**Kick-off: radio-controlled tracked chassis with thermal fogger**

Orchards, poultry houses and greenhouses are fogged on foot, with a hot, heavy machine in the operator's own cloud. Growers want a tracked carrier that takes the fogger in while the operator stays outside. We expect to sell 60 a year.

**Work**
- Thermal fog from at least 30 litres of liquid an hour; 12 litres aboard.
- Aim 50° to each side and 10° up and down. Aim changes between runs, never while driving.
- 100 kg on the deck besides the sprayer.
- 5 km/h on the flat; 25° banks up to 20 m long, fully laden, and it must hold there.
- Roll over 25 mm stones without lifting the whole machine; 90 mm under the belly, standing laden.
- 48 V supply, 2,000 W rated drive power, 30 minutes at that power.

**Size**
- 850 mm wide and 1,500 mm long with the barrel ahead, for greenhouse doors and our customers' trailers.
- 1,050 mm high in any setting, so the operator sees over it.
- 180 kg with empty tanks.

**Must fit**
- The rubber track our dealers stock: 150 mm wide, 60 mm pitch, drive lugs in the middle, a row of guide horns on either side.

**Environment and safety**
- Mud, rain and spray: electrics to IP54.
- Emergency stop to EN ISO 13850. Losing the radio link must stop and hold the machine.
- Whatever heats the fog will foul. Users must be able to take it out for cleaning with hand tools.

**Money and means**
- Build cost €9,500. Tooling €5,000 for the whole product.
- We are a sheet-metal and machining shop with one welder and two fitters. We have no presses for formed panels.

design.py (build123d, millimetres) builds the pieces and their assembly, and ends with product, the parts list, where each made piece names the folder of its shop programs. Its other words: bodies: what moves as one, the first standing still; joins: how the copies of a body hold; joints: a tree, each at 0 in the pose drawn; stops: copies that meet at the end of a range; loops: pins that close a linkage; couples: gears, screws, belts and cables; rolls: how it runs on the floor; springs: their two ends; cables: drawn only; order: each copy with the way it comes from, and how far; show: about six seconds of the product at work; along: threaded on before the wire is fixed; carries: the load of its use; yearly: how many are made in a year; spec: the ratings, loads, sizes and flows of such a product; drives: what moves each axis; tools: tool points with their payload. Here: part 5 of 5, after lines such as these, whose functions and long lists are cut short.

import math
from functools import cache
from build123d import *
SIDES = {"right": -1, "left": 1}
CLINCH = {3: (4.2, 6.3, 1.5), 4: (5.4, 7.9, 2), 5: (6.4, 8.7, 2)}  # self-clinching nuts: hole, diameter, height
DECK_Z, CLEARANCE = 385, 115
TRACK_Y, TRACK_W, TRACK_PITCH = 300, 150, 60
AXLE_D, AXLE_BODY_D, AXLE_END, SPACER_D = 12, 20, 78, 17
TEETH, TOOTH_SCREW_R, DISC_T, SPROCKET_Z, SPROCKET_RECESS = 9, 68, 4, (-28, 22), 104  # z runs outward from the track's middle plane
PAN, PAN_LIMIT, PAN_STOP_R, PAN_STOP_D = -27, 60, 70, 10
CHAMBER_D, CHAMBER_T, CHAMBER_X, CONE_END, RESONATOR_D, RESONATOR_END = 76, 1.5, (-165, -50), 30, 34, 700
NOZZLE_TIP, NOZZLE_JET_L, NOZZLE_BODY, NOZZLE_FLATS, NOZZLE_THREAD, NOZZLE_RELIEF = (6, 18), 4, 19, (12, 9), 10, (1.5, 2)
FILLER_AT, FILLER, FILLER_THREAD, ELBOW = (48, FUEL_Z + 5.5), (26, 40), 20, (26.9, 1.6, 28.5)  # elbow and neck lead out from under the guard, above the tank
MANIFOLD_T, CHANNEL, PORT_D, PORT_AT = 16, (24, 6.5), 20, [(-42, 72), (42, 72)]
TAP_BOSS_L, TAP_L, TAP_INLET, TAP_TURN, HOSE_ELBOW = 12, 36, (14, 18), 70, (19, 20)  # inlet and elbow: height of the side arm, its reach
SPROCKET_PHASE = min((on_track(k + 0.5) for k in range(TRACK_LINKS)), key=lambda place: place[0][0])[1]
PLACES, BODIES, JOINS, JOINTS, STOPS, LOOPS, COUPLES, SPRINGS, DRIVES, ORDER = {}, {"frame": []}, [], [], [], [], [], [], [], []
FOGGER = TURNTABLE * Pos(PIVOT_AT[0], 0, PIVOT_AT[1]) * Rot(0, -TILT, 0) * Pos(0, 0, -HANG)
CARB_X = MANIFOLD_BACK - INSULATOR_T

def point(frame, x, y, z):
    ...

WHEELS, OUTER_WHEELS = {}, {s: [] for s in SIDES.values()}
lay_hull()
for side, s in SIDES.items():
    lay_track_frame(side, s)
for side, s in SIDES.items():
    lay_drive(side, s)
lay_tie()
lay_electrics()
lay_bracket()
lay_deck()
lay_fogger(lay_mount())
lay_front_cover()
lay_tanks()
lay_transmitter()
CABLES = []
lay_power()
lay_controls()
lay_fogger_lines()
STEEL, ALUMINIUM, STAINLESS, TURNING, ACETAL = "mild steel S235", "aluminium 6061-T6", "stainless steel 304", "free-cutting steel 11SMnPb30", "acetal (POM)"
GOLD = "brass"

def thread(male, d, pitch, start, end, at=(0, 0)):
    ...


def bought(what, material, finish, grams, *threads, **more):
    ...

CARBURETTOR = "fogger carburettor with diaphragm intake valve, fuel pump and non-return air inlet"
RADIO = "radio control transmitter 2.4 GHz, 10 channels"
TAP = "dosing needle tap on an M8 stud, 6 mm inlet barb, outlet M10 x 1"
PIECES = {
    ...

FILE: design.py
    "Start button": bought("panel push button 16 mm, 24 V 2 A, 1 NO", "stainless steel", "stainless steel", 15, thread(True, 16, 1, -12, 0)),
    "Main switch": bought("battery isolator switch 150 A 60 V DC, panel mount", "plastic", "#2a2a2c plastic", 90),
    "Panel nut": bought("panel nut M16 x 1", "brass", "nickel", 4, thread(False, 16, 1, 0, 4)),
    "Cable gland": {"bought": "GLAND M16"},
    "Gland nut": bought("gland locknut M16 x 1.5", "pa6", "light grey", 1.5, thread(False, 16, 1.5, 0, 4)),
    "Bulkhead grommet": bought("rubber grommet for a 25 mm hole, 25 x 19, 2 mm panel", "rubber", "black rubber", 3, flexible=True),
    "Saddle grommet": bought("top-hat grommet, bore 8, hole 12", "rubber", "black rubber", 0.8, flexible=True),
    "Tank grommet": bought("top-hat tank grommet, FKM, for a 16 mm spigot, hole 20", "rubber", "black rubber", 2.3, flexible=True),
    "Board standoff": {"bought": "STANDOFF M3x12"},
    "Eye bolt": bought("eye bolt DIN580 M8, 140 kg, steel C15E, zinc-plated", "forged steel C15E", "zinc steel", 47, thread(True, 8, 1.25, -13, 0)),
    "Carburettor body": bought(CARBURETTOR, "aluminium", "aluminium", 170),
    "Intake valve plate": bought(CARBURETTOR, "stainless steel", "stainless steel", 9),
    "Intake diaphragm": bought(CARBURETTOR, "PTFE", "white plastic", 0.5),
    "Carburettor pump": bought(CARBURETTOR, "pa6", "black plastic", 55),
    "Carburettor screw": bought(CARBURETTOR, "steel", "zinc steel", 0.6),
    "Carburettor bowl": bought(CARBURETTOR, "aluminium", "aluminium", 20),
    "Carburettor top cover": bought(CARBURETTOR, "PP", "#1743c9 plastic", 30),
    "Carburettor air cover": bought(CARBURETTOR, "PP", "#1743c9 plastic", 45),
    "Spark plug": bought("spark plug M10 x 1", "steel", "bright steel", 28, thread(True, 10, 1, -9.5, 0)),
    "Check valve": bought("check valve M8 x 1 with sealing ring, 5 mm barb", "brass", "brass", 15, thread(True, 8, 1, -9, 0)),
    "Dosing tap": bought(TAP, "brass", "brass", 58, thread(True, 8, 1.25, -9, 0), thread(True, 10, 1, TAP_L, TAP_L + NOZZLE_THREAD)),
    "Hose elbow": bought("swivel elbow M10 x 1, metal seat, for corrugated hose of 4 mm bore", STAINLESS, "stainless steel", 24, thread(False, 10, 1, 0, NOZZLE_THREAD - 2)),
    "Flame switch": bought("diaphragm pressure switch M8 x 1 with snubber and sealing ring, closes above 30 mbar, 24 V 1 A, 200 C", "stainless steel", "stainless steel", 38, thread(True, 8, 1, -9, 0)),
    "Dosing knob": bought(TAP, "PP", "#12804a plastic", 2),
    "Solenoid valve": bought("solenoid valve 2/2, 24 V 4 W, closed at rest, FKM seals, M10 x 1 with sealing ring", "brass", "brass", 80, thread(True, 10, 1, -9, 0)),
    "Starter module": bought("fogger starter module 24 V 20 W: ignition coil, air pump and terminals for two valves and a flame switch", "plastic", "#d9c62b plastic", 220),
    "Filler elbow": bought("butt-weld elbow 90 degrees, 26.9 x 1.6, radius 28.5", STAINLESS, GOLD, 45),
    "Filler plug": bought("screw plug M20 x 1.5 with seal and two-way vent valve, which lets air in and opens outward at 0.15 bar", "brass", "brass", 25, thread(True, FILLER_THREAD, 1.5, -5.5, 0)),
    "Piston cup": bought("pneumatic U-cup piston seal 26 x 18 x 5.5, single-acting, NBR", "rubber", "black rubber", 1.5),
    "Pump cap ring": {"bought": "ORING 21.4x2.5"},
    "Pressure head": bought("tank link tee with relief valve 0.4 bar and 0.5 mm bleed, barbed 16 mm spigots", "PP", "#3a2a28 plastic", 40),
    "Outlet tee": bought("tank link tee with strainer, barbed 16 mm spigots", "PP", "#3a2a28 plastic", 12),
    "Tank strap": bought("polyester webbing strap 25 mm", "fabric", "#1c6fe0 fabric", 70),
    "Top strap": bought("padded webbing strap 38 mm", "fabric", "black fabric", 70),
    "Transmitter case": bought(RADIO, "ABS", "black plastic", 740),
    "Transmitter bezel": bought(RADIO, "ABS", "#e3b9a0 plastic", 40),
    "Transmitter screen": bought(RADIO, "glass", "#8d949b plastic", 25),
    "Transmitter handle": bought(RADIO, "steel", "chrome", 17),
    "Transmitter stick": bought(RADIO, "aluminium", "aluminium", 10),
    **{f"Button screw {size}": {"bought": f"ISO7380 {size}", "finish": "zinc steel"} for size in ("M3x6", "M3x8", "M4x6", "M4x8", "M5x8", "M5x10", "M6x12", "M6x16", "M6x25", "M6x40", "M8x16", "M8x20")},
    **{f"Cap screw {size}": {"bought": f"ISO4762 {size}"} for size in ("M5x22", "M5x80", "M8x20", "M8x25", "M8x40")},
    "Sunk screw M8x65": {"bought": "ISO10642 M8x65"},
    **{f"Clinch nut M{m}": {"bought": f"CLINCH M{m}"} for m in CLINCH},
    "Thin nut M10": {"bought": "ISO4035 M10"},
    "Nut M10": {"bought": "ISO4032 M10"},
    "Tension stud": {"bought": "ROD M10x110"},
    "Tension washer": bought("large or penny washer ISO7093 M10, 30 x 2.5", "steel", "blackened steel", 12.2),
    "Flange bolt M10x20": bought("hexagon flange bolt DIN6921 M10 x 20, 8.8", "steel", "zinc steel", 29, thread(True, 10, 1.5, -20, 0)),
    **{f"Lock nut {size}": {"bought": f"ISO7040 {size}"} for size in ("M8", "M10")},
    "Black screw M8x16": {"bought": "ISO7380 M8x16", "finish": "blackened steel"},
    "Black washer M8": bought("large or penny washer ISO7093 M8, 24 x 2", "steel", "blackened steel", 6.2),
    "Washer M5": {"bought": "ISO7089 M5"},
    "Pan stop pin": bought("slotted spring pin ISO 8752 10 x 16", "spring steel", "blackened spring steel", 5.5),
}

RUN_UP = 900


def running(distance):
    """Sprockets and wheels, turned as far as the tracks run."""
    turns = {f"{side} sprocket": 360 * distance / (TEETH * TRACK_PITCH) for side in SIDES}
    return {"roll": distance, **turns, **{body: math.degrees(2 * distance / d) for body, (_, d) in WHEELS.items() if "idler" not in body}}


product = {
    "name": "Tracked chassis with thermal fogger",
    "yearly": 60,
    "pieces": PIECES,
    "bodies": BODIES,
    "joins": JOINS,
    "joints": JOINTS,
    "stops": STOPS,
    "loops": LOOPS,
    "couples": COUPLES,
    "springs": SPRINGS,
    "drives": DRIVES,
    "rolls": {"along": [1, 0, 0], "wheels": []},
    "tools": [{"on": "Front cover-1", "at": [0, 0, DECK_Z], "payload_kg": 100}],
    "carries": [{"on": ["Front cover-1", "Rear cover-1"], "newtons": 1000}],
    # 48 V, 49 A at the rated 2,000 W and 122 A at the peak: battery, 125 A fuse, main switch, contactor, both drivers, in 16 mm2; each driver feeds its motor's three phases in 6 mm2
    # and reads its Hall sensors.
    # 24 V, 3.4 A, from the converter behind the main switch: the control board, and through the stop button its six outputs: contactor coil, two brakes, starter module,
    # fuel valve and liquid valve. The stop button, or a lost radio link, drops all six: the drives are cut, the brakes close and the fogger goes out.
    # The flame switch lies in the liquid valve's lead: without chamber pressure that valve is shut, whatever the radio says. The board reads it too, and shuts the fuel valve.
    # Each driver holds a ready line low; if it trips or loses its plug, the board stops both tracks and closes both brakes.
    # 5 V, 0.5 A, from the board's regulator: its controller, the receiver, the start button and the drivers' inputs.
    "cables": CABLES,
    "order": ORDER,
    "show": [{"move": {"primer": 200}, "seconds": 0.4},
             {"move": {"primer": 0}, "seconds": 0.4},
             {"move": {"pan": -PAN, "tilt": 8}, "seconds": 0.8},
             {"move": running(RUN_UP), "seconds": 2},
             {"move": {"pan": 75, "tilt": -12}, "seconds": 1.2},
             {"move": {"pan": 0, "tilt": 0}, "seconds": 1.2}],
    "spec": {"grams": 158000, "volts": 48, "watts": 2000, "ip": 54, "size": [None, 2 * TRACK_Y + 2 * AXLE_END, None],
             "loads": [{"in": "Tank-1", "bar": 0.4}, {"on": "Bracket shelf-1", "newtons": 200}, {"joint": "right sprocket", "newton_metres": 105}],
             "flows": [{"of": "air", "bar": 0.4, "in": list(point(FOGGER, CARB_X - 5, *PORT_AT[0])), "out": list(point(FOGGER, RESONATOR_END - 5, 0, 0)), "bore": 7}]},
}
